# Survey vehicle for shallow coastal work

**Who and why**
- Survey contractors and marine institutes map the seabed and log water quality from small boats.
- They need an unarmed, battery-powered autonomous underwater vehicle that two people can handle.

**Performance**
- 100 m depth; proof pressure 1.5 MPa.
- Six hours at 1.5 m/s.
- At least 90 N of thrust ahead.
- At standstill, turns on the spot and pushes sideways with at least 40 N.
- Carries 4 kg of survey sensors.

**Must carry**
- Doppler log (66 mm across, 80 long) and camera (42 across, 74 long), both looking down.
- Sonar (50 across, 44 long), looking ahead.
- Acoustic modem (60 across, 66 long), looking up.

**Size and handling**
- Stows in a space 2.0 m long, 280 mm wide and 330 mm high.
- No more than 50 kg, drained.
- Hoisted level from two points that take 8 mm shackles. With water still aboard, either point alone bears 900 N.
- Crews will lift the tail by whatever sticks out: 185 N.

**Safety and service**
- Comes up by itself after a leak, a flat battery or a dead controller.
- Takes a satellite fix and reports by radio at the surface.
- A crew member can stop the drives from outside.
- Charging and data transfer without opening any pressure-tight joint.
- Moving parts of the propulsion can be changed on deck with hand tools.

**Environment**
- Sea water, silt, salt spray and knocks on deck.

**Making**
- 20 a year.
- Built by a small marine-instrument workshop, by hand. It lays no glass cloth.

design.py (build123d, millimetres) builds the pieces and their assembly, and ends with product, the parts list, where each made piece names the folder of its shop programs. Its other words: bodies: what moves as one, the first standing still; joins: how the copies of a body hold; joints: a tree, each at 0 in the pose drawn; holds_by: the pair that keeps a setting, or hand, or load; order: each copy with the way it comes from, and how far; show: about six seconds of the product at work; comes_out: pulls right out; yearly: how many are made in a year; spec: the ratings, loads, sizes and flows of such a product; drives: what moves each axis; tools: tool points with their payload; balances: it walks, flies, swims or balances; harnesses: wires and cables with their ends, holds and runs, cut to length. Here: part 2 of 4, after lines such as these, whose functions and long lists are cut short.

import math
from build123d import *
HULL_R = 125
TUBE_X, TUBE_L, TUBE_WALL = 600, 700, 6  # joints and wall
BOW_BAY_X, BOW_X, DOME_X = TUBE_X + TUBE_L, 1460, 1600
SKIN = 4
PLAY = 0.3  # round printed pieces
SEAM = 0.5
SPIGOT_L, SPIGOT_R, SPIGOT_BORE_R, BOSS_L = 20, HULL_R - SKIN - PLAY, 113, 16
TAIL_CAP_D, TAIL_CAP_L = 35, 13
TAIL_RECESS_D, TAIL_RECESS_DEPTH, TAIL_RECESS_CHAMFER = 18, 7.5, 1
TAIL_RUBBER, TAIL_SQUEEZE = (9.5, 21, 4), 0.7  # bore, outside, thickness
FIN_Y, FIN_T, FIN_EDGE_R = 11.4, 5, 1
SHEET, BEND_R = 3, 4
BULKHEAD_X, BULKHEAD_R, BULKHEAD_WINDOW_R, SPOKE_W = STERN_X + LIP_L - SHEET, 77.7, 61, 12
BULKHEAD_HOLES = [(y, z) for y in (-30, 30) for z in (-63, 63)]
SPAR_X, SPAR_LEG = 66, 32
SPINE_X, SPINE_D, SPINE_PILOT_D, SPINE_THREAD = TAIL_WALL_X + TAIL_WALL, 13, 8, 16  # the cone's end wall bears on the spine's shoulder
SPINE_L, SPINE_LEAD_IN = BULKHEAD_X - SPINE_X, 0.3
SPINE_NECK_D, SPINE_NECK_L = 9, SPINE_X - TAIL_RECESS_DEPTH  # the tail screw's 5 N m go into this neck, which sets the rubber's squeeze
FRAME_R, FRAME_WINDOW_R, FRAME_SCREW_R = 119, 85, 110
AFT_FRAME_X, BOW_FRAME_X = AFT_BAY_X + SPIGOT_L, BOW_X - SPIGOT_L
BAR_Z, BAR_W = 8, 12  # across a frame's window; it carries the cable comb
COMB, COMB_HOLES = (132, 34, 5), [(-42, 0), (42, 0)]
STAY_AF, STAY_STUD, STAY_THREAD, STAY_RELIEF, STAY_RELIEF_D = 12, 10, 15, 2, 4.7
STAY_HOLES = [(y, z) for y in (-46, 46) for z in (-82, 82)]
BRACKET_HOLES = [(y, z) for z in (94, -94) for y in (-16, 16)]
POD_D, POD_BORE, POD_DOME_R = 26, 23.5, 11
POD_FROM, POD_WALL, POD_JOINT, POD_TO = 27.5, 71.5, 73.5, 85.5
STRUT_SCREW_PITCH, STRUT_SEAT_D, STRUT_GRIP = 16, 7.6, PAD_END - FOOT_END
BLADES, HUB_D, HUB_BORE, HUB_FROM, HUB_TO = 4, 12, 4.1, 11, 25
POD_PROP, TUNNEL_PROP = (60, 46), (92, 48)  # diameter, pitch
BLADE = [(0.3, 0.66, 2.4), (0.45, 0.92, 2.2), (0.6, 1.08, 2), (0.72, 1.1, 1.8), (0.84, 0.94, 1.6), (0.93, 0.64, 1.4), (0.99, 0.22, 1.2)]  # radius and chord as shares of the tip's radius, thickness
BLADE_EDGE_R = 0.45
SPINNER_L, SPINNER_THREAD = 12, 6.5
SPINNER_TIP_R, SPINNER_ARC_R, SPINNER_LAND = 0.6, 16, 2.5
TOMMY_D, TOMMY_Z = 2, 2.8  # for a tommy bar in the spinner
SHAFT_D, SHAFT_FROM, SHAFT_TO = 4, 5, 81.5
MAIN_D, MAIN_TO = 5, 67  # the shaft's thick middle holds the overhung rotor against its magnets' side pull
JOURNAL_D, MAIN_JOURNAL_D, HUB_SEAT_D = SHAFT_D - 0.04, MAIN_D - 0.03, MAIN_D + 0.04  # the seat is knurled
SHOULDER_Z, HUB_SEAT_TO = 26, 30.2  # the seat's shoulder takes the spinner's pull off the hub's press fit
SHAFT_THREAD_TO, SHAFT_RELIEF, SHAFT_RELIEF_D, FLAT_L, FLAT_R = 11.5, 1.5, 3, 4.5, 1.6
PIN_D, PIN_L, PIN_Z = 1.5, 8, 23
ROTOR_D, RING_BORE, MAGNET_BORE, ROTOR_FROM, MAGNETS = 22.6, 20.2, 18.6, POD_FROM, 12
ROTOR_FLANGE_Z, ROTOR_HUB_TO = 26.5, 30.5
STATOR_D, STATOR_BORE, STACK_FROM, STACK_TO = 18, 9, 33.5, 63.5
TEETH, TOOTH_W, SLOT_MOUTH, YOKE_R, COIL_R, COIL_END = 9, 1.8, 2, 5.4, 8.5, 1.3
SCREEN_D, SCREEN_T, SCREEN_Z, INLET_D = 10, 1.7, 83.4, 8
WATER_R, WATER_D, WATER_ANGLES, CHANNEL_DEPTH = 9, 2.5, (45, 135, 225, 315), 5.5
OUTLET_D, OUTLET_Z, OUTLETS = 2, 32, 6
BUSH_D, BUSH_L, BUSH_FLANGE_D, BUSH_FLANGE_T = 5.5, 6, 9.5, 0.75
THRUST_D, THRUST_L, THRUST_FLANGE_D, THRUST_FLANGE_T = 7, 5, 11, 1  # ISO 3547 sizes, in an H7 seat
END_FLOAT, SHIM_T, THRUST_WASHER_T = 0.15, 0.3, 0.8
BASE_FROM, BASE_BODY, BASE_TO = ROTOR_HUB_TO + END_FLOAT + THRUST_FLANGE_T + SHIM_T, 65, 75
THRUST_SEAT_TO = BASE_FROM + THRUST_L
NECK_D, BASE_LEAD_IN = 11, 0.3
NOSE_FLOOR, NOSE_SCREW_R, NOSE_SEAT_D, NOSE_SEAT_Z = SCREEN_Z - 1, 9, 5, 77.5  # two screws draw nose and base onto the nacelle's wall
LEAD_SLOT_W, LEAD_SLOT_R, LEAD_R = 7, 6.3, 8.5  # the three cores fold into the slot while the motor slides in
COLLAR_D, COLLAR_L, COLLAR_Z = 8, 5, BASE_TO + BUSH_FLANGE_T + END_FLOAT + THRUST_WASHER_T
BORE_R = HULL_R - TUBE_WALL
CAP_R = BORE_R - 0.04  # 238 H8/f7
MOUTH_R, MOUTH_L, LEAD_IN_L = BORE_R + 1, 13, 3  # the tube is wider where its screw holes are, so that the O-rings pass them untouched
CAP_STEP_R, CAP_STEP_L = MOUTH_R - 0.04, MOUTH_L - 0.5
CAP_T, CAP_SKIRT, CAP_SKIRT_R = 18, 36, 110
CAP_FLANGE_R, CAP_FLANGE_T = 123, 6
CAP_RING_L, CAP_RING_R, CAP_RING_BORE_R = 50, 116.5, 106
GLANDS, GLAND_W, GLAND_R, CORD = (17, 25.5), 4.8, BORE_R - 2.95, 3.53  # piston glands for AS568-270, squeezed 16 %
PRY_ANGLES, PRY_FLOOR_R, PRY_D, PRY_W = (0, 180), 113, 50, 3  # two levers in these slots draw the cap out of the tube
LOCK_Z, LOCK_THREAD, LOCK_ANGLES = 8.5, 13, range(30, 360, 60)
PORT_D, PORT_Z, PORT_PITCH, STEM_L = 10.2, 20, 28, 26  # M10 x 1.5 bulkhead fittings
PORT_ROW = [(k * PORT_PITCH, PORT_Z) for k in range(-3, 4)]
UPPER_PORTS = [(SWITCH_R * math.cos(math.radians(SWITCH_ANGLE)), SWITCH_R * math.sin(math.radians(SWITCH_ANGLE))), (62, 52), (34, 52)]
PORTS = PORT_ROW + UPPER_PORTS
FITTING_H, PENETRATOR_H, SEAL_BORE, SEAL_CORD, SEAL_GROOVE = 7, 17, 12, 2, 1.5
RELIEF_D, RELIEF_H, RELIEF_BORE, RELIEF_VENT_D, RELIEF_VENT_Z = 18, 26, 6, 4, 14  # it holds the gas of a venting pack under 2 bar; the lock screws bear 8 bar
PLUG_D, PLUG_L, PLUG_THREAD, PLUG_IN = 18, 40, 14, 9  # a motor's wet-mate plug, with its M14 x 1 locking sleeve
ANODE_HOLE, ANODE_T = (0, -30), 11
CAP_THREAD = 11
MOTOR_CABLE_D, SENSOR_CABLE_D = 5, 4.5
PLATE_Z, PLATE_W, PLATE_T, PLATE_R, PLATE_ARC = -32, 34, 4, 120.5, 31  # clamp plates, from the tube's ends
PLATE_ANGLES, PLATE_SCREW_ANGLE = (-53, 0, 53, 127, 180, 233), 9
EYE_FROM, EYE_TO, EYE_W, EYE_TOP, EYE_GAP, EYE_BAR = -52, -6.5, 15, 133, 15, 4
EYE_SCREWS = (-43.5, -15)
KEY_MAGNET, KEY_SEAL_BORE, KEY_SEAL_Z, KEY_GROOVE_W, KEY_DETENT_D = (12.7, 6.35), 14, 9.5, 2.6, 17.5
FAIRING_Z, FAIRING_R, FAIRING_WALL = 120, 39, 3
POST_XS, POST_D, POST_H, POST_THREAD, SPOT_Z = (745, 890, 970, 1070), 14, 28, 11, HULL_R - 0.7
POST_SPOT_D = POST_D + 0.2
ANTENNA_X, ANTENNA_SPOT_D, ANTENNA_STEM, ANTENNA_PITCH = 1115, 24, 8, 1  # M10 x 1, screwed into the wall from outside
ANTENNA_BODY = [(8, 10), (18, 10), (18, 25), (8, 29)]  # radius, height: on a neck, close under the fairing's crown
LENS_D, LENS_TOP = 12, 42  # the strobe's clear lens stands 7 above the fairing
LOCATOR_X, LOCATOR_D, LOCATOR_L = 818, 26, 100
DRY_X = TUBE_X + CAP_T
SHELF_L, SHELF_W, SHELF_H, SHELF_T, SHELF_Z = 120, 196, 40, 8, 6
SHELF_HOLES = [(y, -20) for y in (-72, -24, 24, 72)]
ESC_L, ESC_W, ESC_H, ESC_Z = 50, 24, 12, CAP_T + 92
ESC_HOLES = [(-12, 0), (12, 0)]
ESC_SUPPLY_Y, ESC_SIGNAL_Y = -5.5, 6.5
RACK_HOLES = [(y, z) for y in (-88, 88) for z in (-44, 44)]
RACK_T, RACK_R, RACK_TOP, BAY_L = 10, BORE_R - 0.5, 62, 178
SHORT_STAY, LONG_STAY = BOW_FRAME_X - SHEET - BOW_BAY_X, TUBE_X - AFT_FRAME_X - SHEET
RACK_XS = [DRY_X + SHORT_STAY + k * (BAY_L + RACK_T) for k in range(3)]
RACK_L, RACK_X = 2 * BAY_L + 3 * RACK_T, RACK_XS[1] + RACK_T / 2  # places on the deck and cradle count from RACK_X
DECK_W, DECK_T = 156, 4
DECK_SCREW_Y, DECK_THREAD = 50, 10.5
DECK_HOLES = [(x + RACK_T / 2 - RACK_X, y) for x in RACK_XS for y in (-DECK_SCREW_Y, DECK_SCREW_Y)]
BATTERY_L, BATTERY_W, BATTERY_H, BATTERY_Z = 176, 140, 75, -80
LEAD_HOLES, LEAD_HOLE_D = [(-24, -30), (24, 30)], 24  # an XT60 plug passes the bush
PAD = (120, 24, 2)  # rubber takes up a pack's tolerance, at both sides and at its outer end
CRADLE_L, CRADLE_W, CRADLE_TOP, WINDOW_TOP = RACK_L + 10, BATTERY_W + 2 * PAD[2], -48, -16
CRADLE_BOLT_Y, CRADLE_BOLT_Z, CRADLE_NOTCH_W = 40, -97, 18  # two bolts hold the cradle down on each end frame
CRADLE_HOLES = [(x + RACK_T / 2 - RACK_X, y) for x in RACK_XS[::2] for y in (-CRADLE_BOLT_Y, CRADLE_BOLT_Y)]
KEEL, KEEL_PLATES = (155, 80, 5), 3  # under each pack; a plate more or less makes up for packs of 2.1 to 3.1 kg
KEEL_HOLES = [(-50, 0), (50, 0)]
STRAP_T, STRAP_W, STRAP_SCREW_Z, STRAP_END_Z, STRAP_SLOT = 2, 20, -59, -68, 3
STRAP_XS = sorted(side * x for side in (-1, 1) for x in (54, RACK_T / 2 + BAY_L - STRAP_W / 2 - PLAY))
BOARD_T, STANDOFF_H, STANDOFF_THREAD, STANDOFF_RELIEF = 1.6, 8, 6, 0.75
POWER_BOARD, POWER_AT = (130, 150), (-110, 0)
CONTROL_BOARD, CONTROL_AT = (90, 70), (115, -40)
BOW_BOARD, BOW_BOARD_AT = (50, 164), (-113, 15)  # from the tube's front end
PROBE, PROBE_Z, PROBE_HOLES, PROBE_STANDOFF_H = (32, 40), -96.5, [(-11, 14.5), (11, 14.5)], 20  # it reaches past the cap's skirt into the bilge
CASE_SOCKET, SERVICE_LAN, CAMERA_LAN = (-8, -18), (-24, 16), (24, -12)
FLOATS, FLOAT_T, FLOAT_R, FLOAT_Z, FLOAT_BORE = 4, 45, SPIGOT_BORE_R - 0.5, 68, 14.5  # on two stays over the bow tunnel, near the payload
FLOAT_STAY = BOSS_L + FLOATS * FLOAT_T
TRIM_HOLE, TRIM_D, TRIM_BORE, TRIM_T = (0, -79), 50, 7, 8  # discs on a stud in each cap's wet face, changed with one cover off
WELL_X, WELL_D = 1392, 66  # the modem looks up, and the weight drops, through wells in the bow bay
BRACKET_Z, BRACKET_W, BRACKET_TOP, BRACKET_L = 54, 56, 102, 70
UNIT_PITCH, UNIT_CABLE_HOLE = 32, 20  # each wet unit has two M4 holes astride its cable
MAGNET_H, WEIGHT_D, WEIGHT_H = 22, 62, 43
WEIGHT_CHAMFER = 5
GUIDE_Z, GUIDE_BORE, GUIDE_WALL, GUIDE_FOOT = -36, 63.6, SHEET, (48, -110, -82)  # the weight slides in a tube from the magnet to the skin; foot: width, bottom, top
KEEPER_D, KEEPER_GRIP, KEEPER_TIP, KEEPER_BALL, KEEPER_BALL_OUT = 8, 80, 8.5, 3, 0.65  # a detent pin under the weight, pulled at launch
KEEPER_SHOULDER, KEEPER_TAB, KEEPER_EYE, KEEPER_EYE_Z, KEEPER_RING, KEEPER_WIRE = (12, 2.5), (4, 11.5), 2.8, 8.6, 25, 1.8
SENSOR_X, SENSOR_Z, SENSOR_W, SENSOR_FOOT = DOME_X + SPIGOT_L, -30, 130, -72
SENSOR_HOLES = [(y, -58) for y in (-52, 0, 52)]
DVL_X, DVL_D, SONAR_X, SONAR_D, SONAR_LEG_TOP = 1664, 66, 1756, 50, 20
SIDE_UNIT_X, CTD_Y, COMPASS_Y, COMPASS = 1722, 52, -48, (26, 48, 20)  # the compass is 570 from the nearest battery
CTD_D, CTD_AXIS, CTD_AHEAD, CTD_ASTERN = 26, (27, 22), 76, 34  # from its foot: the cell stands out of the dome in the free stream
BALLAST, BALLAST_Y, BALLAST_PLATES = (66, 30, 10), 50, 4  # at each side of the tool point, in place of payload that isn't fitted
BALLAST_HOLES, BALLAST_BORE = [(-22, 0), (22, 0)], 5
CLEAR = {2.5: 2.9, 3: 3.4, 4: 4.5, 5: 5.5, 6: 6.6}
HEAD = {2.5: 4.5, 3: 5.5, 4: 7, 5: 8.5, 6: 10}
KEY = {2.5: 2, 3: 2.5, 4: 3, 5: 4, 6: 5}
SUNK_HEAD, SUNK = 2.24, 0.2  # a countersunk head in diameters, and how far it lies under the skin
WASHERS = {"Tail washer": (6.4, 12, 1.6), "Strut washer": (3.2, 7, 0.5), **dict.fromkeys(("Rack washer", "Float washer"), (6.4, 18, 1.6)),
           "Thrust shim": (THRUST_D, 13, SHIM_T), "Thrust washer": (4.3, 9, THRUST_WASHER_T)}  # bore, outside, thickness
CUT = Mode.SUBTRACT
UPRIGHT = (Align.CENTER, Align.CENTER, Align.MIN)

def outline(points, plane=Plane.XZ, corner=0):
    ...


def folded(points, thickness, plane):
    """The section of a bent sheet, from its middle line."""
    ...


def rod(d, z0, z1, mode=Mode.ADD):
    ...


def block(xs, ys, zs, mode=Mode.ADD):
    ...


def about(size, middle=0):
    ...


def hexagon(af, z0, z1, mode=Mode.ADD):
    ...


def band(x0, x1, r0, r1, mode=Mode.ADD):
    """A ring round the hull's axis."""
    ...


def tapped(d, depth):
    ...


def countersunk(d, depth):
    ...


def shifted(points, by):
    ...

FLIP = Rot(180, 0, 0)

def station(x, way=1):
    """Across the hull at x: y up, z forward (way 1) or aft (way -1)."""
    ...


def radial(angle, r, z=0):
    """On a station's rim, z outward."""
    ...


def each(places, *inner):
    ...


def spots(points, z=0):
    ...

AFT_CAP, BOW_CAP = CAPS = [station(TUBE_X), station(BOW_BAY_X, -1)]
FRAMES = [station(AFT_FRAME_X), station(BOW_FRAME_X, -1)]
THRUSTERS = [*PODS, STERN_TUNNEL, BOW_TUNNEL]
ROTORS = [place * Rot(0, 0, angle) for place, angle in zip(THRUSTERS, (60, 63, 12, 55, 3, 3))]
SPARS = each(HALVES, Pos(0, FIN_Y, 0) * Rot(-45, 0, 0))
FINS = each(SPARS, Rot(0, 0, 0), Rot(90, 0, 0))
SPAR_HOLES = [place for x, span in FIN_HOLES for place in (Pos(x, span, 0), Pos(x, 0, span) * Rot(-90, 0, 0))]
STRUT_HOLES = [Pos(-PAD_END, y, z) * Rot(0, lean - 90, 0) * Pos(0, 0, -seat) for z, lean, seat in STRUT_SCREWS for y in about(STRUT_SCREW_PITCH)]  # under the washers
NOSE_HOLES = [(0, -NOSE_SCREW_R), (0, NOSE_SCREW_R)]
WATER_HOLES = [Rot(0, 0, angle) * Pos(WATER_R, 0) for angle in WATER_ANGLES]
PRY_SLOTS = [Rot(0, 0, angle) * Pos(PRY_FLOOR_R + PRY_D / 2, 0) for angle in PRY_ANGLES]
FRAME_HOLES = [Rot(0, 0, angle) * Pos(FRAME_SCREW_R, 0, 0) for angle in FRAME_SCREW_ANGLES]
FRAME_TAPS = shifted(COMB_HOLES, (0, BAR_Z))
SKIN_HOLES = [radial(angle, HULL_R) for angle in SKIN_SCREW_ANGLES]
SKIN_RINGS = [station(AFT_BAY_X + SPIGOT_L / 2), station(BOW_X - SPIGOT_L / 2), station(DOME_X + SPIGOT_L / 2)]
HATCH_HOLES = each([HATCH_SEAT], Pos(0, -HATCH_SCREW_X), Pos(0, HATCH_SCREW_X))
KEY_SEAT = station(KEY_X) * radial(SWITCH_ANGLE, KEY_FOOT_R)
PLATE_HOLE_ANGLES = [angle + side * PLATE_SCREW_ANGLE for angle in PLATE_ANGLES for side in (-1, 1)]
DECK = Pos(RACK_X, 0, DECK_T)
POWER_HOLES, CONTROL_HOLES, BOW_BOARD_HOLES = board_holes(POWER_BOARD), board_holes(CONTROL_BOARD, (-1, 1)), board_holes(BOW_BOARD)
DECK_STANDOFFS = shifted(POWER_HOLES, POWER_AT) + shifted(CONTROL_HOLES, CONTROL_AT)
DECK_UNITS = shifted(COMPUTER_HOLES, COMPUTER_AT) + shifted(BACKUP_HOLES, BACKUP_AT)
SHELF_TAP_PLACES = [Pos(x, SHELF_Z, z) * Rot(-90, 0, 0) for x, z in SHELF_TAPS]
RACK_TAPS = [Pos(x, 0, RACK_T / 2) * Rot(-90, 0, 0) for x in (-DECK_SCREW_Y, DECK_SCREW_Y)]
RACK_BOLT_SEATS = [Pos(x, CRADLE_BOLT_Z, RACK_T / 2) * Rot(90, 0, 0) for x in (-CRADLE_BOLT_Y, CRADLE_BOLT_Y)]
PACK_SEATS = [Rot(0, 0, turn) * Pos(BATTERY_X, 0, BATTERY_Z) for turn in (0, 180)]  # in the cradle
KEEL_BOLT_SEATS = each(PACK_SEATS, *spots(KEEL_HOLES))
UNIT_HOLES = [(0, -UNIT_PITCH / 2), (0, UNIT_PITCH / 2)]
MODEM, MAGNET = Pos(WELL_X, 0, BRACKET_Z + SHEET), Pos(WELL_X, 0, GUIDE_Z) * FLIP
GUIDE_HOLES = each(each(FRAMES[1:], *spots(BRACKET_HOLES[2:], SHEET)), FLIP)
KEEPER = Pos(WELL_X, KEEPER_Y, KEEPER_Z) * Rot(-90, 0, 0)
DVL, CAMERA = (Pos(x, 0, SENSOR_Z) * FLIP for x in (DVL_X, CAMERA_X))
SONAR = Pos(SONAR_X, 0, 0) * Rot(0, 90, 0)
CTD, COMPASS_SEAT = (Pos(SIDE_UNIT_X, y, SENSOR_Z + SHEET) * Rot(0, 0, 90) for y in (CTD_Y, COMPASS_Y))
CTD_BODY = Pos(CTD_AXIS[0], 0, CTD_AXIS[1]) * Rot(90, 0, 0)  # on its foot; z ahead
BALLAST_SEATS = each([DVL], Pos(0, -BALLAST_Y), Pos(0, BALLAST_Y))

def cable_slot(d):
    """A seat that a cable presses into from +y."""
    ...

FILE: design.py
def make_pod_nose():
    with BuildPart() as nose:
        with BuildSketch(Plane.XZ):
            with BuildLine():
                side = Polyline((POD_D / 2 - POD_DOME_R, POD_TO), (0, POD_TO), (0, POD_JOINT), (POD_D / 2, POD_JOINT), (POD_D / 2, POD_TO - POD_DOME_R))
                RadiusArc(side @ 1, side @ 0, -POD_DOME_R)
            make_face()
        revolve(axis=Axis.Z)
        rod(NECK_D + PLAY, POD_JOINT, NOSE_FLOOR, CUT)  # on the base's neck and round the collar
        rod(INLET_D, NOSE_FLOOR, SCREEN_Z, CUT)
        rod(SCREEN_D + PLAY, SCREEN_Z, POD_TO, CUT)
        with BuildSketch(Plane.XY.offset(POD_JOINT)):  # channels to the water holes
            for angle in WATER_ANGLES[:2]:
                SlotCenterToCenter(2 * WATER_R, WATER_D, rotation=angle)
        extrude(amount=CHANNEL_DEPTH, mode=CUT)
        with Locations(*NOSE_HOLES):
            rod(CLEAR[2.5], POD_JOINT, NOSE_SEAT_Z, CUT)
            rod(NOSE_SEAT_D, NOSE_SEAT_Z, POD_TO, CUT)
    return nose.part


def make_inlet_screen():
    with BuildPart() as screen:
        rod(SCREEN_D, 0, SCREEN_T)
    return screen.part


BASE_R, BASE_TUBE_R, BASE_STOP_R = POD_BORE / 2 - 0.1, STATOR_BORE / 2 - 0.03, YOKE_R - 0.3
BASE_REAR = [(BASE_TUBE_R - 0.3, BASE_FROM), (BASE_TUBE_R, BASE_FROM + 0.3), (BASE_TUBE_R, STACK_TO), (BASE_STOP_R, STACK_TO), (BASE_STOP_R, BASE_BODY),
             (BASE_R - 0.3, BASE_BODY), (BASE_R, BASE_BODY + 0.3)]
BASE_FRONT = [(BASE_R - 0.5, POD_WALL), (NECK_D / 2, POD_WALL), (NECK_D / 2, BASE_TO - BASE_LEAD_IN), (NECK_D / 2 - BASE_LEAD_IN, BASE_TO)]


def make_motor_base():
    with BuildPart() as base:
        revolve(outline([(BUSH_D / 2, BASE_FROM), *BASE_REAR, (BASE_R, POD_WALL - 0.5), *BASE_FRONT, (BUSH_D / 2, BASE_TO)]), Axis.Z)
        rod(THRUST_D, BASE_FROM, THRUST_SEAT_TO, CUT)
        rims = base.edges().filter_by(GeomType.CIRCLE).group_by(Axis.Z)
        chamfer([rims[end].sort_by(SortBy.RADIUS)[0] for end in (0, -1)], BASE_LEAD_IN)
        block((-POD_D, -LEAD_SLOT_R), about(LEAD_SLOT_W), (BASE_BODY, POD_WALL), CUT)
        for places, d in ((NOSE_HOLES, 2.5), (WATER_HOLES, WATER_D)):
            with Locations(*places):
                rod(d, BASE_BODY, POD_WALL, CUT)
    return base.part


HUB_SPIGOT_R = RING_BORE / 2 + 0.015  # knurled
ROTOR_HUB_REAR = [(HUB_D / 2, HUB_TO), (HUB_D / 2, ROTOR_FLANGE_Z), (ROTOR_D / 2 - 0.3, ROTOR_FLANGE_Z), (ROTOR_D / 2, ROTOR_FLANGE_Z + 0.3)]
ROTOR_HUB_FRONT = [(ROTOR_D / 2, ROTOR_FROM), (HUB_SPIGOT_R, ROTOR_FROM), (HUB_SPIGOT_R, ROTOR_HUB_TO - 0.5), (HUB_SPIGOT_R - 0.3, ROTOR_HUB_TO)]


def make_rotor_hub():
    with BuildPart() as hub:
        revolve(outline([(SHAFT_D / 2, HUB_TO), *ROTOR_HUB_REAR, *ROTOR_HUB_FRONT, (SHAFT_D / 2, ROTOR_HUB_TO)]), Axis.Z)
        rod(MAIN_D, SHOULDER_Z, ROTOR_HUB_TO, CUT)
        chamfer(hub.edges().filter_by(GeomType.CIRCLE).group_by(SortBy.RADIUS)[1].sort_by(Axis.Z)[-1], BASE_LEAD_IN)
    return hub.part


def make_shaft():
    with BuildPart() as shaft:
        rod(SHAFT_D, SHAFT_FROM, SHAFT_THREAD_TO)
        rod(SHAFT_RELIEF_D, SHAFT_THREAD_TO, SHAFT_THREAD_TO + SHAFT_RELIEF)
        rod(JOURNAL_D, SHAFT_THREAD_TO + SHAFT_RELIEF, SHAFT_TO)
        ends = shaft.edges().filter_by(GeomType.CIRCLE).sort_by(Axis.Z)
        chamfer([ends[0], ends[-1]], 0.4)
        rod(HUB_SEAT_D, SHOULDER_Z, HUB_SEAT_TO)
        rod(MAIN_JOURNAL_D, HUB_SEAT_TO, MAIN_TO)
        chamfer(shaft.edges().filter_by(GeomType.CIRCLE).filter_by_position(Axis.Z, MAIN_TO - 1, MAIN_TO + 1).sort_by(SortBy.RADIUS)[-1], BASE_LEAD_IN)
        block((FLAT_R, SHAFT_D), about(SHAFT_D), (SHAFT_TO - FLAT_L, SHAFT_TO), CUT)
        with Locations(Pos(0, 0, PIN_Z) * Rot(0, 90, 0)):
            Cylinder(PIN_D / 2, 2 * SHAFT_D, mode=CUT)
    return shaft.part


def propeller(diameter, pitch, hand):
    tip, middle = diameter / 2, (HUB_FROM + HUB_TO) / 2
    with BuildPart() as blade:
        for r, chord, thickness in [(3.4, 11, 2.6), *((share * tip, wide * tip, thick) for share, wide, thick in BLADE)]:
            angle = min(math.degrees(math.atan(pitch / (2 * math.pi * r))), 52)
            end = chord / 2 - BLADE_EDGE_R
            with BuildSketch(Pos(r, 0, middle) * Rot(hand * angle, 0, 0) * Plane.YZ.location):
                with BuildLine():
                    for side in (-1, 1):
                        ThreePointArc((-end, side * BLADE_EDGE_R), (0, side * thickness / 2), (end, side * BLADE_EDGE_R))
                        ThreePointArc((side * end, -BLADE_EDGE_R), (side * chord / 2, 0), (side * end, BLADE_EDGE_R))
                make_face()
        loft()
    with BuildPart() as screw:
        rod(HUB_D, HUB_FROM, HUB_TO)
        with PolarLocations(0, BLADES):
            add(blade.part)
        rod(HUB_BORE, HUB_FROM, HUB_TO, CUT)
        block(about(PIN_L + 2 * PLAY), about(PIN_D + PLAY), (PIN_Z - PIN_D / 2 - PLAY, HUB_TO), CUT)  # slot for the drive pin
    return screw.part


def make_right_propeller():
    return propeller(*POD_PROP, 1)  # top, bottom and starboard are alike; the low centre of gravity holds the heel near 1 degree at survey speed


def make_left_propeller():
    return propeller(*POD_PROP, -1)  # the port propeller turns against the starboard one


def make_tunnel_propeller():
    return propeller(*TUNNEL_PROP, -1)


def make_spinner():
    with BuildPart() as spinner:
        with BuildSketch(Plane.XZ):
            with BuildLine():
                side = Polyline((SPINNER_TIP_R, HUB_FROM - SPINNER_L), (0, HUB_FROM - SPINNER_L), (0, HUB_FROM), (HUB_D / 2, HUB_FROM), (HUB_D / 2, HUB_FROM - SPINNER_LAND))
                RadiusArc(side @ 1, side @ 0, SPINNER_ARC_R)
            make_face()
        revolve(axis=Axis.Z)
        with Locations((0, 0, HUB_FROM)):
            tapped(SHAFT_D, SPINNER_THREAD)
        with Locations(radial(0, 0, TOMMY_Z)):
            Cylinder(TOMMY_D / 2, HUB_D, mode=CUT)
    return spinner.part


def make_stator():
    with BuildPart() as stator:
        with BuildSketch(Plane.XY.offset(STACK_FROM)):  # laminations
            Circle(STATOR_D / 2)
            Circle(COIL_R, mode=CUT)
            with PolarLocations(STATOR_D / 2, TEETH, 180 / TEETH):
                Rectangle(3, SLOT_MOUTH, mode=CUT)
            with PolarLocations((YOKE_R + COIL_R) / 2, TEETH):
                Rectangle(COIL_R - YOKE_R + 0.5, TOOTH_W)
            Circle(YOKE_R)
        extrude(amount=STACK_TO - STACK_FROM)
        with BuildSketch(Plane.XY.offset(STACK_FROM - COIL_END)):  # potted coils, which fill the slots
            Circle(COIL_R)
            Circle(YOKE_R, mode=CUT)
        extrude(amount=STACK_TO - STACK_FROM + 2 * COIL_END)
        block((-LEAD_R, -LEAD_SLOT_R - 0.2), about(LEAD_SLOT_W - 0.3), (STACK_TO + 0.6, POD_WALL - 0.5))  # potted cable end
        rod(STATOR_BORE, STACK_FROM, STACK_TO, CUT)
    return stator.part


def make_rotor():
    with BuildPart() as rotor:
        rod(RING_BORE, STACK_FROM, STACK_TO)  # magnets
        rod(MAGNET_BORE, STACK_FROM, STACK_TO, CUT)
        with PolarLocations(0, MAGNETS):
            block((0, ROTOR_D), about(0.9), (STACK_FROM, STACK_TO), CUT)
        with BuildSketch(Plane.XY.offset(ROTOR_FROM)):  # iron ring
            Circle(ROTOR_D / 2)
            Circle(RING_BORE / 2, mode=CUT)
        extrude(amount=STACK_TO - ROTOR_FROM)
        with Locations(*[radial(360 * (k + 0.5) / OUTLETS, MAGNET_BORE / 2, OUTLET_Z) for k in range(OUTLETS)]):
            rod(OUTLET_D, 0, ROTOR_D / 2, CUT)
    return rotor.part


def flanged_bush(bore, d, length, flange_d, flange_t):
    with BuildPart() as bush:
        rod(d, flange_t - length, 0)
        chamfer(bush.edges().filter_by(GeomType.CIRCLE).sort_by(Axis.Z)[0], 0.3)
        rod(flange_d, 0, flange_t)
        Hole(bore / 2)
    return bush.part


def make_collar():
    with BuildPart() as collar:
        rod(COLLAR_D, 0, COLLAR_L)
        chamfer(collar.edges().filter_by(GeomType.CIRCLE), 0.3)
        Hole(SHAFT_D / 2)
        with Locations(radial(0, 0, COLLAR_L / 2)):
            rod(2.5, 0, COLLAR_D, CUT)
    return collar.part


# ======== Pressure housing, for 100 m of sea water

TUBE_MOUTH = [(MOUTH_R + 0.5, 0), (MOUTH_R, 1), (MOUTH_R, MOUTH_L), (BORE_R, MOUTH_L + LEAD_IN_L)]


def make_pressure_tube():
    with BuildPart() as tube:
        revolve(outline([(HULL_R, 0), (HULL_R, TUBE_L), *((r, TUBE_L - z) for r, z in TUBE_MOUTH), *TUBE_MOUTH[::-1]]), Axis.Z)
        with Locations(*[radial(angle, HULL_R, z) for z in (LOCK_Z, TUBE_L - LOCK_Z) for angle in LOCK_ANGLES]):
            countersunk(5, 8)
        with Locations(*[radial(90, SPOT_Z, x - TUBE_X) for x in POST_XS]):
            rod(POST_SPOT_D, 0, 2, CUT)
        with Locations(radial(90, SPOT_Z, ANTENNA_X - TUBE_X)):
            rod(ANTENNA_SPOT_D, 0, 2, CUT)
            rod(10, -10, 0, CUT)
    return tube.part


CAP_WET_SIDE = [(CAP_RING_R - 1, -CAP_RING_L), (CAP_RING_R, 1 - CAP_RING_L), (CAP_RING_R, -CAP_FLANGE_T), (CAP_FLANGE_R, -CAP_FLANGE_T)]
CAP_DRY_SIDE = [(CAP_FLANGE_R, 0), (CAP_STEP_R, 0), (CAP_STEP_R, CAP_STEP_L - 1), (CAP_R, CAP_STEP_L), (CAP_R, CAP_SKIRT - 3), (CAP_R - 1, CAP_SKIRT)]
CAP_WET_TAPS = {6: [*STAY_HOLES, ANODE_HOLE, TRIM_HOLE]}
CAP_DRY_TAPS = {6: RACK_HOLES, 5: SHELF_HOLES, 3: shifted(PROBE_HOLES, (0, PROBE_Z))}


def cap_thread(d):
    """How deep a blind hole in the cap's plate is tapped."""
    return min(CAP_THREAD, 2.5 * d)


def make_end_cap():
    with BuildPart() as cap:
        revolve(outline([(0, 0), (CAP_RING_BORE_R, 0), (CAP_RING_BORE_R, -CAP_RING_L), *CAP_WET_SIDE, *CAP_DRY_SIDE,
                         (CAP_SKIRT_R, CAP_SKIRT), (CAP_SKIRT_R, CAP_T), (0, CAP_T)]), Axis.Z)
        for z in GLANDS:
            revolve(outline([(GLAND_R, z), (HULL_R, z), (HULL_R, z + GLAND_W), (GLAND_R, z + GLAND_W)]), Axis.Z, mode=CUT)
        with Locations(*PORTS):
            rod(PORT_D, 0, CAP_T, CUT)
        with Locations(*PRY_SLOTS):
            rod(PRY_D, -PRY_W, 0, CUT)
        for d, points in CAP_WET_TAPS.items():
            with Locations(*each(spots(points), FLIP)):
                tapped(d, cap_thread(d))
        for d, points in CAP_DRY_TAPS.items():
            with Locations(*spots(points, CAP_T)):
                tapped(d, cap_thread(d))
        with Locations(*[radial(angle, MOUTH_R, LOCK_Z) for angle in LOCK_ANGLES]):
            tapped(5, LOCK_THREAD)
        with Locations(*[radial(angle, CAP_RING_R, PLATE_Z) for angle in PLATE_HOLE_ANGLES]):
            rod(4, -14, 1, CUT)
        with Locations(*[radial(90, CAP_RING_R, z) for z in EYE_SCREWS]):
            rod(5, -14, 1, CUT)
    return cap.part


def make_fairing_post():
    with BuildPart() as post:
        rod(POST_D, 0, POST_H)
        with Locations((0, 0, POST_H)):
            tapped(4, POST_THREAD)
    return post.part


# ======== Frames

def stay(length, stud):
    """A hexagon bar with an M6 stud below z = 0 and an M6 hole at the top."""
    with BuildPart() as bar:
        rod(6, -stud, -STAY_RELIEF)
        chamfer(bar.edges().filter_by(GeomType.CIRCLE).sort_by(Axis.Z)[0], 0.7)
        rod(STAY_RELIEF_D, -STAY_RELIEF, 0)
        hexagon(STAY_AF, 0, length)
        with Locations((0, 0, length)):
            tapped(6, STAY_THREAD)
    return bar.part


def make_long_stay():
    return stay(LONG_STAY, STAY_STUD)


def make_short_stay():
    return stay(SHORT_STAY, STAY_STUD)


def make_rack_stay():
    return stay(BAY_L, STAY_STUD + RACK_T)


def make_float_stay():
    return stay(FLOAT_STAY, STAY_STUD + SHEET)


def make_bay_frame():
    with BuildPart() as frame:
        with BuildSketch(mode=Mode.PRIVATE) as windows:
            Circle(FRAME_WINDOW_R)
            with Locations((0, BAR_Z)):
                Rectangle(2 * FRAME_R, BAR_W, mode=CUT)
            fillet(windows.vertices(), 5)
        with BuildSketch():
            Circle(FRAME_R)
            add(windows.sketch, mode=CUT)
            for places, d in ((FRAME_HOLES, CLEAR[4]), (BRACKET_HOLES, CLEAR[4]), (STAY_HOLES, CLEAR[6]), (FRAME_TAPS, 3)):
                with Locations(*places):
                    Circle(d / 2, mode=CUT)
        extrude(amount=SHEET)
    return frame.part


def make_cable_comb():
    """Motor cables press into one edge, sensor cables into the other."""
    with BuildPart() as comb:
        with BuildSketch():
            RectangleRounded(*COMB[:2], 3)
            for turn, d in ((0, MOTOR_CABLE_D), (180, SENSOR_CABLE_D)):
                with Locations(*[Rot(0, 0, turn) * Pos(y, z - BAR_Z) for y, z in PORTS[1:6]]):
                    cable_slot(d)
            with Locations(*COMB_HOLES):
                Circle(CLEAR[3] / 2, mode=CUT)
        extrude(amount=COMB[2])
    return comb.part


def make_fin_bulkhead():
    with BuildPart() as bulkhead:
        with BuildSketch(mode=Mode.PRIVATE) as windows:
            Circle(BULKHEAD_WINDOW_R)
            vertex = FIN_Y - (FIN_T + SHEET) / 2 * math.sqrt(2)  # a spoke lies behind each leg of a spar
            with Locations(*[Rot(0, 0, side) * Pos(vertex, 0) * Rot(0, 0, leg) for side in (0, 180) for leg in (-45, 45)]):
                Rectangle(BULKHEAD_R, SPOKE_W, align=(Align.MIN, Align.CENTER), mode=CUT)
            Circle(22, mode=CUT)
            fillet(windows.vertices(), 3)
        with BuildSketch():
            Circle(BULKHEAD_R)
            add(windows.sketch, mode=CUT)
            Circle(SPINE_PILOT_D / 2 + 0.1, mode=CUT)
            with Locations(*BULKHEAD_HOLES):
                Circle(CLEAR[4] / 2, mode=CUT)
        extrude(amount=SHEET)
    return bulkhead.part


SPAR_MIDDLE = -(FIN_T + SHEET) / 2
SPAR_LINE = [(SPAR_LEG, SPAR_MIDDLE), (SPAR_MIDDLE, SPAR_MIDDLE), (SPAR_MIDDLE, SPAR_LEG)]


def make_fin_spar():
    with BuildPart() as spar:
        extrude(folded(SPAR_LINE, SHEET, Plane.YZ.offset(SPAR_X)), BULKHEAD_X - SPAR_X, dir=(1, 0, 0))
        with Locations(*SPAR_HOLES):
            rod(CLEAR[4], -10, 0, CUT)
    return spar.part


def make_spine():
    with BuildPart() as spine:
        rod(SPINE_D, 0, SPINE_L)
        rod(SPINE_PILOT_D, SPINE_L, SPINE_L + SHEET)
        rod(SPINE_NECK_D, -SPINE_NECK_L, 0)
        ends = spine.edges().filter_by(GeomType.CIRCLE).sort_by(Axis.Z)
        chamfer([ends[0], ends[-1]], SPINE_LEAD_IN)
        with Locations(Pos(0, 0, -SPINE_NECK_L) * FLIP):
            tapped(6, SPINE_THREAD)
    return spine.part


# ======== Rack

SHELF_SECTION = [(SHELF_Z, CAP_T), (SHELF_Z, CAP_T + SHELF_L), (SHELF_Z - SHELF_T, CAP_T + SHELF_L), (SHELF_Z - SHELF_T, CAP_T + SHELF_T),
                 (SHELF_Z - SHELF_H, CAP_T + SHELF_T), (SHELF_Z - SHELF_H, CAP_T)]


def make_heat_shelf():
    with BuildPart() as shelf:
        extrude(outline(SHELF_SECTION, Plane.YZ), SHELF_W / 2, both=True)
        with Locations(*SHELF_HOLES):
            rod(CLEAR[5], CAP_T, CAP_T + SHELF_T, CUT)
        with Locations(*SHELF_TAP_PLACES):
            rod(3, -SHELF_T, 0, CUT)
    return shelf.part


def make_rack_frame():
    floor = BATTERY_Z - SHEET
    with BuildPart() as frame:
        with BuildSketch() as face:
            Circle(RACK_R)
            Rectangle(DECK_W + 2, HULL_R, align=(Align.CENTER, Align.MIN), mode=CUT)
            with Locations((0, RACK_TOP)):
                Rectangle(2 * HULL_R, HULL_R, align=(Align.CENTER, Align.MIN), mode=CUT)
            fillet(face.vertices().group_by(Axis.Y)[-1], 4)
            with Locations((2 - DECK_W / 2, 2), (DECK_W / 2 - 2, 2), (0, -RACK_R)):  # corner reliefs and a limber hole
                Circle(5, mode=CUT)
            with Locations((0, (floor + WINDOW_TOP) / 2)):
                RectangleRounded(CRADLE_W + 2 * SHEET + 0.6, WINDOW_TOP - floor, 6, mode=CUT)
            with Locations(*RACK_HOLES):
                Circle(CLEAR[6] / 2, mode=CUT)
            with Locations((-CRADLE_BOLT_Y, CRADLE_BOLT_Z), (CRADLE_BOLT_Y, CRADLE_BOLT_Z)):
                RectangleRounded(CRADLE_NOTCH_W, HULL_R / 2, 4.5, align=(Align.CENTER, Align.MAX), mode=CUT)
        extrude(amount=RACK_T)
        with Locations(*RACK_BOLT_SEATS):
            rod(CLEAR[4], CRADLE_BOLT_Z - floor, 0, CUT)
        with Locations(*RACK_TAPS):
            tapped(4, DECK_THREAD)
    return frame.part

def make_deck():
    with BuildPart() as deck:
        with BuildSketch():
            RectangleRounded(RACK_L, DECK_W, 4)
            for points, d in ((DECK_HOLES, CLEAR[4]), (LEAD_HOLES, LEAD_HOLE_D), (DECK_STANDOFFS + DECK_UNITS, 3)):
                with Locations(*points):
                    Circle(d / 2, mode=CUT)
        extrude(amount=-DECK_T)
    return deck.part


CRADLE_Y, STRAP_Y = (CRADLE_W + SHEET) / 2, CRADLE_W / 2 + SHEET + STRAP_T / 2
CRADLE_LINE = [(-CRADLE_Y, CRADLE_TOP), (-CRADLE_Y, BATTERY_Z - SHEET / 2), (CRADLE_Y, BATTERY_Z - SHEET / 2), (CRADLE_Y, CRADLE_TOP)]
STRAP_TOP = BATTERY_Z + BATTERY_H + STRAP_T / 2
STRAP_LINE = [(-STRAP_Y, STRAP_END_Z), (-STRAP_Y, STRAP_TOP), (STRAP_Y, STRAP_TOP), (STRAP_Y, STRAP_END_Z)]
STRAP_HOLES = [Pos(0, 0, STRAP_SCREW_Z) * Rot(turn, 0, 0) * Pos(0, 0, STRAP_Y + STRAP_T / 2) for turn in (90, -90)]


def make_cradle():
    with BuildPart() as cradle:
        extrude(folded(CRADLE_LINE, SHEET, Plane.YZ), CRADLE_L / 2, both=True)
        with Locations(*spots(CRADLE_HOLES, BATTERY_Z)):
            rod(CLEAR[4], -SHEET, 0, CUT)
        with Locations(*each([Pos(x, 0, 0) for x in STRAP_XS], *STRAP_HOLES)):
            rod(3, -10, 0, CUT)
        with Locations(*KEEL_BOLT_SEATS):
            countersunk(4, SHEET)
    return cradle.part


def flat_weight(size, holes):
    with BuildPart() as plate:
        Box(*size, align=UPRIGHT)
        with Locations(*holes):
            Hole(BALLAST_BORE / 2)
    return plate.part


def make_keel_plate():
    return flat_weight(KEEL, KEEL_HOLES)


def make_battery_pad():
    with BuildPart() as pad:
        with BuildSketch():
            RectangleRounded(*PAD[:2], 3)
        extrude(amount=PAD[2])
    return pad.part


def make_battery_strap():
    with BuildPart() as strap:
        extrude(folded(STRAP_LINE, STRAP_T, Plane.YZ), STRAP_W / 2, both=True)
        with BuildSketch(*map(Plane, STRAP_HOLES)):  # slotted, to be pressed down on the pack
            SlotCenterToCenter(STRAP_SLOT, CLEAR[3], rotation=90)
        extrude(amount=-STRAP_T, mode=CUT)
    return strap.part


def make_trim_weight():
    return washer(TRIM_BORE, TRIM_D, TRIM_T)


def board(size, holes):
    with BuildPart() as laminate:
        with BuildSketch():
            Rectangle(*size)
            with Locations(*holes):
                Circle(1.6, mode=CUT)
        extrude(amount=BOARD_T)
    return laminate.part


def make_power_board():
    return board(POWER_BOARD, POWER_HOLES)


def make_control_board():
    return board(CONTROL_BOARD, CONTROL_HOLES)


def make_bow_board():
    return board(BOW_BOARD, BOW_BOARD_HOLES)


def make_leak_probe():
    return board(PROBE, PROBE_HOLES)


# ======== Flooded bays

def make_float():
    with BuildPart() as foam:
        with BuildSketch() as face:
            Circle(FLOAT_R)
            with Locations((0, FLOAT_Z)):
                Rectangle(2 * HULL_R, HULL_R, align=(Align.CENTER, Align.MIN), mode=Mode.INTERSECT)
            fillet(face.vertices(), 5)
            with Locations(*STAY_HOLES[1::2]):
                Circle(FLOAT_BORE / 2, mode=CUT)
        extrude(amount=FLOAT_T)
    return foam.part


BRACKET_FACE = BOW_FRAME_X - SHEET - WELL_X
BRACKET_LINE = [(BRACKET_FACE - BRACKET_L, -SHEET / 2), (BRACKET_FACE - SHEET / 2, -SHEET / 2), (BRACKET_FACE - SHEET / 2, BRACKET_TOP - BRACKET_Z - SHEET)]


def unit_holes(cable=True):
    """Holes for a wet unit, in the sheet under z = 0."""
    with Locations(*UNIT_HOLES):
        rod(CLEAR[4], -SHEET, 0, CUT)
    if cable:
        rod(UNIT_CABLE_HOLE, -SHEET, 0, CUT)


def make_bay_bracket():
    with BuildPart() as bracket:
        extrude(folded(BRACKET_LINE, SHEET, Plane.XZ), BRACKET_W / 2, both=True)
        unit_holes()
        with Locations(*[Pos(BRACKET_FACE, y, z - BRACKET_Z - SHEET) * Rot(0, 90, 0) for y, z in BRACKET_HOLES[:2]]):
            rod(CLEAR[4], -SHEET, 0, CUT)
    return bracket.part


def make_weight_guide():
    """A tube that is open to the keel. Its roof carries the magnet, and its foot is screwed to the bow frame."""
    outside, (foot_w, *foot_zs) = GUIDE_BORE + 2 * GUIDE_WALL, GUIDE_FOOT
    with BuildPart() as guide:
        with Locations(MAGNET):
            rod(outside, -GUIDE_WALL, HULL_R)
        block((WELL_X, BOW_FRAME_X - SHEET), about(foot_w), foot_zs)
        with Locations(KEEPER):
            rod(KEEPER_D + 2 * GUIDE_WALL, SEAM - KEEPER_GRIP, 0)
            rod(KEEPER_D + PLAY, -KEEPER_GRIP, 0, CUT)
        band(BOW_BAY_X, BOW_X, 0, SPIGOT_R, Mode.INTERSECT)
        with Locations(MAGNET):
            rod(GUIDE_BORE, 0, HULL_R, CUT)
            unit_holes()
        with Locations(*[MAGNET * radial(angle, 0, MAGNET_H / 2) for angle in range(45, 360, 90)]):  # water follows the falling weight
            rod(16, 0, outside, CUT)
        with Locations(*GUIDE_HOLES):
            rod(5, -12, 0, CUT)
    return guide.part


SENSOR_LINE = [(SENSOR_X + SHEET / 2, SENSOR_FOOT), (SENSOR_X + SHEET / 2, SENSOR_Z + SHEET / 2), (SONAR_X - SHEET / 2, SENSOR_Z + SHEET / 2), (SONAR_X - SHEET / 2, SONAR_LEG_TOP)]


def make_sensor_bracket():
    with BuildPart() as bracket:
        extrude(folded(SENSOR_LINE, SHEET, Plane.XZ), SENSOR_W / 2, both=True)
        with Locations(DVL, CAMERA, SONAR):
            unit_holes()
        with Locations(CTD, COMPASS_SEAT):
            unit_holes(cable=False)
        with Locations(*each(BALLAST_SEATS, *spots(BALLAST_HOLES))):
            rod(CLEAR[4], -SHEET, 0, CUT)
        with Locations(*each([station(SENSOR_X)], *spots(SENSOR_HOLES))):
            rod(CLEAR[4], 0, SHEET, CUT)
    return bracket.part


def make_ballast_plate():
    return flat_weight(BALLAST, BALLAST_HOLES)


def make_drop_weight():
    with BuildPart() as weight:
        rod(WEIGHT_D, 0, WEIGHT_H)
        chamfer(weight.edges().filter_by(GeomType.CIRCLE), WEIGHT_CHAMFER)
    return weight.part


# ======== Bought units

def wet_unit(d, length, edge, window=0):
    """A potted round instrument that stands on z = 0."""
    with BuildPart() as unit:
        rod(d, 0, length)
        fillet(unit.edges().sort_by(Axis.Z)[-1], edge)
        if window:
            rod(window, length - 1, length, CUT)
        with Locations(*UNIT_HOLES):
            rod(4, 0, 9, CUT)
    return unit.part


def make_dvl():
    with BuildPart() as log:
        add(wet_unit(DVL_D, 80, 4))
        with PolarLocations(17, 4, 45):  # four beams
            rod(20, 78.5, 80, CUT)
    return log.part


def make_ctd():
    side, height = CTD_AXIS
    with BuildPart() as probe:
        extrude(outline([(-8, 0), (8, 0), (side + 6, height - 6), (side - 6, height + 6), (-8, 12)]), UNIT_PITCH / 2 + 6, both=True)
        with Locations(CTD_BODY):
            rod(CTD_D, -CTD_ASTERN, CTD_AHEAD)
        fillet(probe.edges().sort_by(Axis.Y)[0], 4)
        with Locations(CTD_BODY * Pos(0, 0, CTD_AHEAD - 12)):  # the cell: in at the tip, out above and below
            rod(8, 0, 12, CUT)
            Cylinder(5, 2 * CTD_D, rotation=(90, 0, 0), mode=CUT)
        with Locations(*UNIT_HOLES):
            rod(4, 0, 9, CUT)
    return probe.part


def make_compass():
    with BuildPart() as unit:
        Box(*COMPASS, align=UPRIGHT)
        fillet(unit.edges().filter_by(Axis.Z), 4)
        with Locations(*UNIT_HOLES):
            rod(4, 0, 9, CUT)
    return unit.part


def fitting(d, height, bore=0, stem=STEM_L):
    """An M10 bulkhead fitting: stem, hexagon with a face-seal groove, and its head."""
    with BuildPart() as body:
        rod(10, -stem, 0)
        rod(d, FITTING_H, height)
        ends = body.edges().filter_by(GeomType.CIRCLE).sort_by(Axis.Z)
        chamfer([ends[0], ends[-1]], 0.8)
        hexagon(20, 0, FITTING_H)
        with BuildSketch():
            Circle(SEAL_BORE / 2 + 1.35 * SEAL_CORD)
            Circle(SEAL_BORE / 2, mode=CUT)
        extrude(amount=SEAL_GROOVE, mode=CUT)
        if bore:
            Hole(bore / 2)
    return body.part


def make_relief_valve():
    """Drawn shut: the bore ends at the poppet, and the cross holes lie above it."""
    with BuildPart() as valve:
        add(fitting(RELIEF_D, RELIEF_H))
        rod(RELIEF_BORE, -STEM_L, FITTING_H, CUT)
        with Locations(radial(45, 0, RELIEF_VENT_Z), radial(135, 0, RELIEF_VENT_Z)):
            Cylinder(RELIEF_VENT_D / 2, 2 * RELIEF_D, mode=CUT)
        rod(RELIEF_BORE, *about(RELIEF_BORE, RELIEF_VENT_Z), CUT)
    return valve.part


def make_antenna():
    (neck_r, bottom), (_, top) = ANTENNA_BODY[0], ANTENNA_BODY[-1]
    with BuildPart() as unit:
        add(fitting(2 * neck_r, top, stem=ANTENNA_STEM))
        revolve(outline([(0, bottom), *ANTENNA_BODY, (0, top)]), Axis.Z)
        rod(LENS_D, top, LENS_TOP)
        fillet(unit.edges().sort_by(Axis.Z)[-1], 3)
    return unit.part


def make_motor_plug():
    with BuildPart() as plug:
        rod(PLUG_D, 0, PLUG_L)
        chamfer(plug.edges().sort_by(Axis.Z)[-1], 4)
        rod(PLUG_THREAD, 0, PLUG_IN, CUT)
    return plug.part


def make_key_magnet():
    with BuildPart() as magnet:
        rod(KEY_MAGNET[0], 0, KEY_MAGNET[1])
        fillet(magnet.edges().filter_by(GeomType.CIRCLE), 0.5)
    return magnet.part


def make_keeper_pin():
    (shoulder_d, shoulder_t), (tab_t, top) = KEEPER_SHOULDER, KEEPER_TAB
    with BuildPart() as keeper:
        rod(KEEPER_D, -KEEPER_GRIP - KEEPER_TIP, top)
        fillet(keeper.edges().sort_by(Axis.Z)[-1], 0.8)
        chamfer(keeper.edges().sort_by(Axis.Z)[0], 1.2)
        with PolarLocations(0, 2):
            block((tab_t / 2, KEEPER_D), about(2 * KEEPER_D), (shoulder_t, top), CUT)
        with Locations(radial(0, 0, KEEPER_EYE_Z)):
            Cylinder(KEEPER_EYE / 2, KEEPER_D, mode=CUT)
        rod(shoulder_d, 0, shoulder_t)
        with Locations(((KEEPER_D - KEEPER_BALL) / 2 + KEEPER_BALL_OUT, 0, -KEEPER_GRIP - KEEPER_BALL / 2)):
            Sphere(KEEPER_BALL / 2)
    return keeper.part


def make_keeper_ring():
    r = (KEEPER_RING - KEEPER_WIRE) / 2
    with BuildPart() as ring:
        with Locations(Pos(0, 0, KEEPER_EYE_Z + r) * Rot(90, 0, 0)):
            Torus(r, KEEPER_WIRE / 2)
    return ring.part


def make_anode():
    with BuildPart() as anode:
        Cone(20, 17, ANODE_T, align=UPRIGHT)
        Hole(CLEAR[6] / 2)
    return anode.part


def make_battery():
    with BuildPart() as pack:
        Box(BATTERY_L, BATTERY_W, BATTERY_H, align=UPRIGHT)
        fillet(pack.edges().filter_by(Axis.X), 5)
    return pack.part


def make_speed_controller():
    with BuildPart() as case:
        Box(ESC_L, ESC_W, ESC_H, align=UPRIGHT)
        chamfer(case.edges().filter_by(Axis.X).group_by(Axis.Z)[-1], 1)
        with Locations(*ESC_HOLES):
            Hole(CLEAR[3] / 2)
        block(about(12, -ESC_L / 2), about(12.1), about(5.9, ESC_H / 2), CUT)  # MR30 socket
        block(about(12, ESC_L / 2), about(10.6, ESC_SUPPLY_Y), about(5.6, ESC_H / 2), CUT)  # XT30 socket
        block(about(9, ESC_L / 2), about(8.2, ESC_SIGNAL_Y), about(4.9, ESC_H / 2), CUT)  # JST PH socket
    return case.part


def cased_unit(size, holes, socket, lan=()):
    """A case with two lugs. Its lid has a JST XH socket, and a JST PH socket for each Ethernet port."""
    with BuildPart() as case:
        Box(*size, align=UPRIGHT)
        fillet(case.edges().filter_by(Axis.Z), 3)
        with Locations(*holes):
            block(about(10), about(10), (0, 3))
            rod(CLEAR[3], 0, 3, CUT)
        block(about(socket, CASE_SOCKET[0]), about(6.1, CASE_SOCKET[1]), about(10, size[2]), CUT)
        for x, y in lan:
            block(about(10.2, x), about(4.9, y), about(9, size[2]), CUT)
    return case.part


def make_snap_bush():
    bore, neck = LEAD_HOLE_D / 2 - 1.5, LEAD_HOLE_D / 2 - 0.05
    with BuildPart() as bush:
        revolve(outline([(bore, 1), (bore + 0.5, 1.5), (neck + 2, 1.5), (neck + 2, 0), (neck, 0), (neck, -DECK_T), (neck + 0.5, -DECK_T),
                         (neck - 0.5, -DECK_T - 3.5), (bore, -DECK_T - 3.5)]), Axis.Z)
        with PolarLocations(0, 4):
            block((0, LEAD_HOLE_D), about(1.5), (-2 * DECK_T, -0.5), CUT)
    return bush.part


def hexagon_standoff(height):
    with BuildPart() as standoff:
        rod(6.5, 0, height)
        chamfer(standoff.edges().filter_by(GeomType.CIRCLE), 0.44)
        with BuildSketch():
            RegularPolygon(HEAD[3] / 2, 6, major_radius=False, rotation=30)
        extrude(amount=height, mode=Mode.INTERSECT)
        rod(3, height - STANDOFF_THREAD, height, CUT)
        rod(2.35, -STANDOFF_RELIEF, 0)
        rod(3, -STANDOFF_THREAD, -STANDOFF_RELIEF)
        chamfer(standoff.edges().group_by(Axis.Z)[0], 0.3)
    return standoff.part


def o_ring(bore, cord):
    with BuildPart() as ring:
        Torus((bore + cord) / 2, cord / 2)
    return ring.part


def pin(d, length):
    with BuildPart() as dowel:
        rod(d, 0, length)
        chamfer(dowel.edges().filter_by(GeomType.CIRCLE), d / 10)
    return dowel.part


def cap_screw(d, length):
    with BuildPart() as screw:
        rod(d, -length, 0)
        rod(HEAD[d], 0, d)
        ends = screw.edges().filter_by(GeomType.CIRCLE).sort_by(Axis.Z)
        chamfer([ends[0], ends[-1]], d / 10)
        hexagon(KEY[d], 0.45 * d, d, CUT)
    return screw.part


def sunk_screw(d, length):
    head = SUNK_HEAD * d / 2
    with BuildPart() as screw:
        revolve(outline([(0, 0), (head, 0), (d / 2, d / 2 - head), (d / 2, d / 10 - length), (0.4 * d, -length), (0, -length)]), Axis.Z)
        hexagon(KEY[d - 1], -0.44 * d, 0, CUT)
    return screw.part


def stud_bar(d, length):
    with BuildPart() as bar:
        rod(d, -length, 0)
        chamfer(bar.edges().sort_by(Axis.Z)[0], d / 10)
    return bar.part


def make_set_screw():
    with BuildPart() as screw:
        rod(2.5, -3, 0)
        chamfer(screw.edges().sort_by(Axis.Z)[0], 0.3)
        hexagon(1.3, -1.2, 0, CUT)
    return screw.part


def nut(d, af, height, collar=0):
    with BuildPart() as body:
        rod(af * 1.16, 0, height)
        chamfer(body.edges().filter_by(GeomType.CIRCLE), af * 0.07)
        hexagon(af, 0, height, Mode.INTERSECT)
        if collar:
            rod(af - 0.6, height, collar)
        Hole(d / 2)
    return body.part


def washer(bore, outside, thickness):
    with BuildPart() as ring:
        rod(outside, 0, thickness)
        Hole(bore / 2)
    return ring.part


def insert(d, length):
    with BuildPart() as bush:
        rod(d + 1, -length, 0)
        Hole(d / 2)
    return bush.part


# ======== Where the copies stand

def raised(places, by):
    return each(places, Pos(0, 0, by))


AFT_PORTS = each([AFT_CAP], *each(spots(PORTS), FLIP))  # the row from starboard to port, then the upper ones; z into the water
BOW_PORTS = each([BOW_CAP], *each(spots(PORT_ROW[::-1] + UPPER_PORTS), FLIP))
MOTOR_PORTS = AFT_PORTS[1:6] + BOW_PORTS[:1]
ANTENNA = Pos(ANTENNA_X, 0, SPOT_Z)
POSTS = [Pos(x, 0, SPOT_Z) for x in POST_XS]
CONTROLLERS = [*(Pos(TUBE_X + ESC_Z, y, SHELF_Z) for y, _ in PORTS[1:6]), Pos(BOW_BAY_X - ESC_Z, PORTS[0][0], SHELF_Z) * Rot(0, 0, 180)]
PROBES = each(CAPS, Pos(0, PROBE_Z, CAP_T))
BOW_SHELF = Pos(BOW_BAY_X, 0, SHELF_Z) * Pos(*BOW_BOARD_AT)
STANDOFFS = each([DECK], *spots(DECK_STANDOFFS)) + each([BOW_SHELF], *spots(BOW_BOARD_HOLES))
PROBE_STANDOFFS = each(PROBES, *spots(PROBE_HOLES))
TRIM_SEATS = each(CAPS, Pos(*TRIM_HOLE) * FLIP)
BATTERIES = each([Pos(RACK_X, 0, 0)], *PACK_SEATS)
KEEL_BOLTS = each([Pos(RACK_X, 0, 0)], *KEEL_BOLT_SEATS)
RACK_END = each([station(RACK_XS[2] + RACK_T)], *spots(RACK_HOLES))
STRAPS = [Pos(RACK_X + x, 0, 0) for x in STRAP_XS]
COMBS = [frame * Pos(0, BAR_Z, SHEET) * Rot(0, 0, turn) for frame, turn in zip(FRAMES, (0, 180))]
TAIL_SEAT = station(TAIL_RECESS_DEPTH, -1)
FLOAT_STAYS = each([station(BOW_FRAME_X)], *spots(STAY_HOLES[1::2]))
BALLAST_BOLTS = each(BALLAST_SEATS, *spots(BALLAST_HOLES))

AT = {
    "Pressure tube": [AFT_CAP],
    "End cap": CAPS,
    "Hull seal": each(CAPS, *[Pos(0, 0, z + GLAND_W / 2) for z in GLANDS]),
    "Lock screw": each(CAPS, *[radial(angle, HULL_R - SUNK, LOCK_Z) for angle in LOCK_ANGLES]),
    "Tail cap": [station(0)],
    "Tail rubber": [station(TAIL_CAP_L - TAIL_SQUEEZE / 2)],
    "Tail washer": [TAIL_SEAT],
    "Tail screw": raised([TAIL_SEAT], WASHERS["Tail washer"][2]),
    "Hatch insert": raised(HATCH_HOLES, -SKIN - 0.1),
    "Hatch screw": raised(HATCH_HOLES, -SUNK),
    "Switch key": [KEY_SEAT],
    "Key magnet": raised([KEY_SEAT], SUNK),
    "Key seal": raised([KEY_SEAT], KEY_SEAL_Z),
    "Skin insert": raised(each(SKIN_RINGS, *SKIN_HOLES), SPIGOT_R - HULL_R - 0.1),
    "Aft skin screw": raised(each(SKIN_RINGS[:1], *SKIN_HOLES), -SUNK),
    "Bow skin screw": raised(each(SKIN_RINGS[1:], *SKIN_HOLES), -SUNK),
    "Clamp plate": each(CAPS, *[Rot(0, 0, angle) * Pos(0, 0, PLATE_Z) for angle in PLATE_ANGLES]),
    "Plate screw": each(CAPS, *[radial(angle, PLATE_R + PLATE_T - SUNK, PLATE_Z) for angle in PLATE_HOLE_ANGLES]),
    "Tow eye": each(CAPS, Pos(EYE_W / 2, 0, 0) * Rot(0, -90, 0)),
    "Eye screw": each(CAPS, *[radial(90, EYE_TOP - SUNK, z) for z in EYE_SCREWS]),
    "Fairing post": POSTS,
    "Fairing screw": raised(POSTS, FAIRING_Z + FAIRING_R - SUNK - SPOT_Z),
    "Antenna": [ANTENNA],
    "Locator": [Pos(0, 0, HULL_R + LOCATOR_D / 2) * station(LOCATOR_X - LOCATOR_L / 2)],
    "Fin": FINS,
    "Fin spar": SPARS,
    "Fin bolt": raised(each(SPARS, *SPAR_HOLES), FIN_T / 2),
    "Fin nut": each(raised(each(SPARS, *SPAR_HOLES), -FIN_T / 2 - SHEET), FLIP),
    "Spine": [station(SPINE_X)],
    "Fin bulkhead": [station(BULKHEAD_X)],
    "Bay frame": FRAMES,
    "Cable comb": COMBS,
    "Comb screw": each(COMBS, *spots(COMB_HOLES, COMB[2])),
    "Frame insert": each(FRAMES, *FRAME_HOLES) + each([station(BULKHEAD_X + SHEET, -1)], *spots(BULKHEAD_HOLES)) + each([station(SENSOR_X)], *spots(SENSOR_HOLES)),
    "Long stay": each([station(TUBE_X, -1)], *spots(STAY_HOLES)),
    "Short stay": each([station(DRY_X)], *spots(RACK_HOLES)) + each([station(BOW_BAY_X)], *spots(STAY_HOLES)),
    "Rack stay": each([station(x + RACK_T) for x in RACK_XS[:2]], *spots(RACK_HOLES)),
    "Stay screw": each(each(FRAMES[:1], *spots(STAY_HOLES)) + each(FRAMES[1:], *spots(STAY_HOLES[::2])), FLIP),
    "Rack washer": RACK_END,
    "Rack screw": raised(RACK_END, WASHERS["Rack washer"][2]),
    **dict.fromkeys(("Nacelle", "Pod nose", "Motor base", "Stator", "Cable potting"), THRUSTERS),
    **dict.fromkeys(("Rotor", "Rotor hub", "Shaft", "Spinner"), ROTORS),
    "Sleeve bearing": raised(THRUSTERS, BASE_TO),
    "Thrust shim": raised(THRUSTERS, BASE_FROM - SHIM_T),
    "Thrust bush": each(raised(THRUSTERS, BASE_FROM - SHIM_T), FLIP),
    "Thrust washer": raised(ROTORS, COLLAR_Z - THRUST_WASHER_T),
    "Inlet screen": raised(THRUSTERS, SCREEN_Z),
    "Nose screw": each(THRUSTERS, *spots(NOSE_HOLES, NOSE_SEAT_Z)),
    "Collar": raised(ROTORS, COLLAR_Z),
    "Collar screw": each(ROTORS, radial(0, FLAT_R + 3, COLLAR_Z + COLLAR_L / 2)),
    "Drive pin": each(ROTORS, radial(0, -PIN_L / 2, PIN_Z)),
    "Right propeller": ROTORS[:3],
    "Left propeller": ROTORS[3:4],
    "Tunnel propeller": ROTORS[4:],
    "Strut insert": raised(each(THRUSTERS, *STRUT_HOLES), -STRUT_GRIP),
    "Strut washer": each(THRUSTERS, *STRUT_HOLES),
    "Strut screw": raised(each(THRUSTERS, *STRUT_HOLES), WASHERS["Strut washer"][2]),
    "Motor socket": MOTOR_PORTS,
    "Motor plug": raised(MOTOR_PORTS, PENETRATOR_H - PLUG_IN),
    "Sensor penetrator": BOW_PORTS[1:7] + BOW_PORTS[8:9],
    "Relief valve": AFT_PORTS[:1],
    "Blanking plug": BOW_PORTS[9:],
    "Charge socket": AFT_PORTS[6:7],
    "Main switch": AFT_PORTS[7:8],
    "Data socket": AFT_PORTS[8:9],
    "Vent plug": AFT_PORTS[9:],
    "Depth sensor": BOW_PORTS[7:8],
    "Port seal": raised([*AFT_PORTS, *BOW_PORTS, ANTENNA], SEAL_GROOVE / 2),
    "Port nut": each(raised(AFT_PORTS + BOW_PORTS, -CAP_T), FLIP),
    "Anode": each(CAPS, Pos(*ANODE_HOLE) * FLIP),
    "Anode screw": each(CAPS, Pos(*ANODE_HOLE, -ANODE_T) * FLIP),
    "Heat shelf": CAPS,
    "Shelf screw": each(CAPS, *spots(SHELF_HOLES, CAP_T + SHELF_T)),
    "Speed controller": CONTROLLERS,
    "Controller screw": each(CONTROLLERS, *spots(ESC_HOLES, ESC_H)),
    "Rack frame": [station(x) for x in RACK_XS],
    "Cradle": [Pos(RACK_X, 0, 0)],
    "Cradle bolt": each([station(x) for x in RACK_XS[::2]], *RACK_BOLT_SEATS),
    "Cradle nut": each([Pos(RACK_X, 0, 0)], *spots(CRADLE_HOLES, BATTERY_Z)),
    "Keel plate": each(BATTERIES, *[FLIP * Pos(0, 0, SHEET + k * KEEL[2]) for k in range(KEEL_PLATES)]),
    "Keel bolt": raised(KEEL_BOLTS, -SUNK),
    "Keel nut": each(KEEL_BOLTS, FLIP * Pos(0, 0, SHEET + KEEL_PLATES * KEEL[2])),
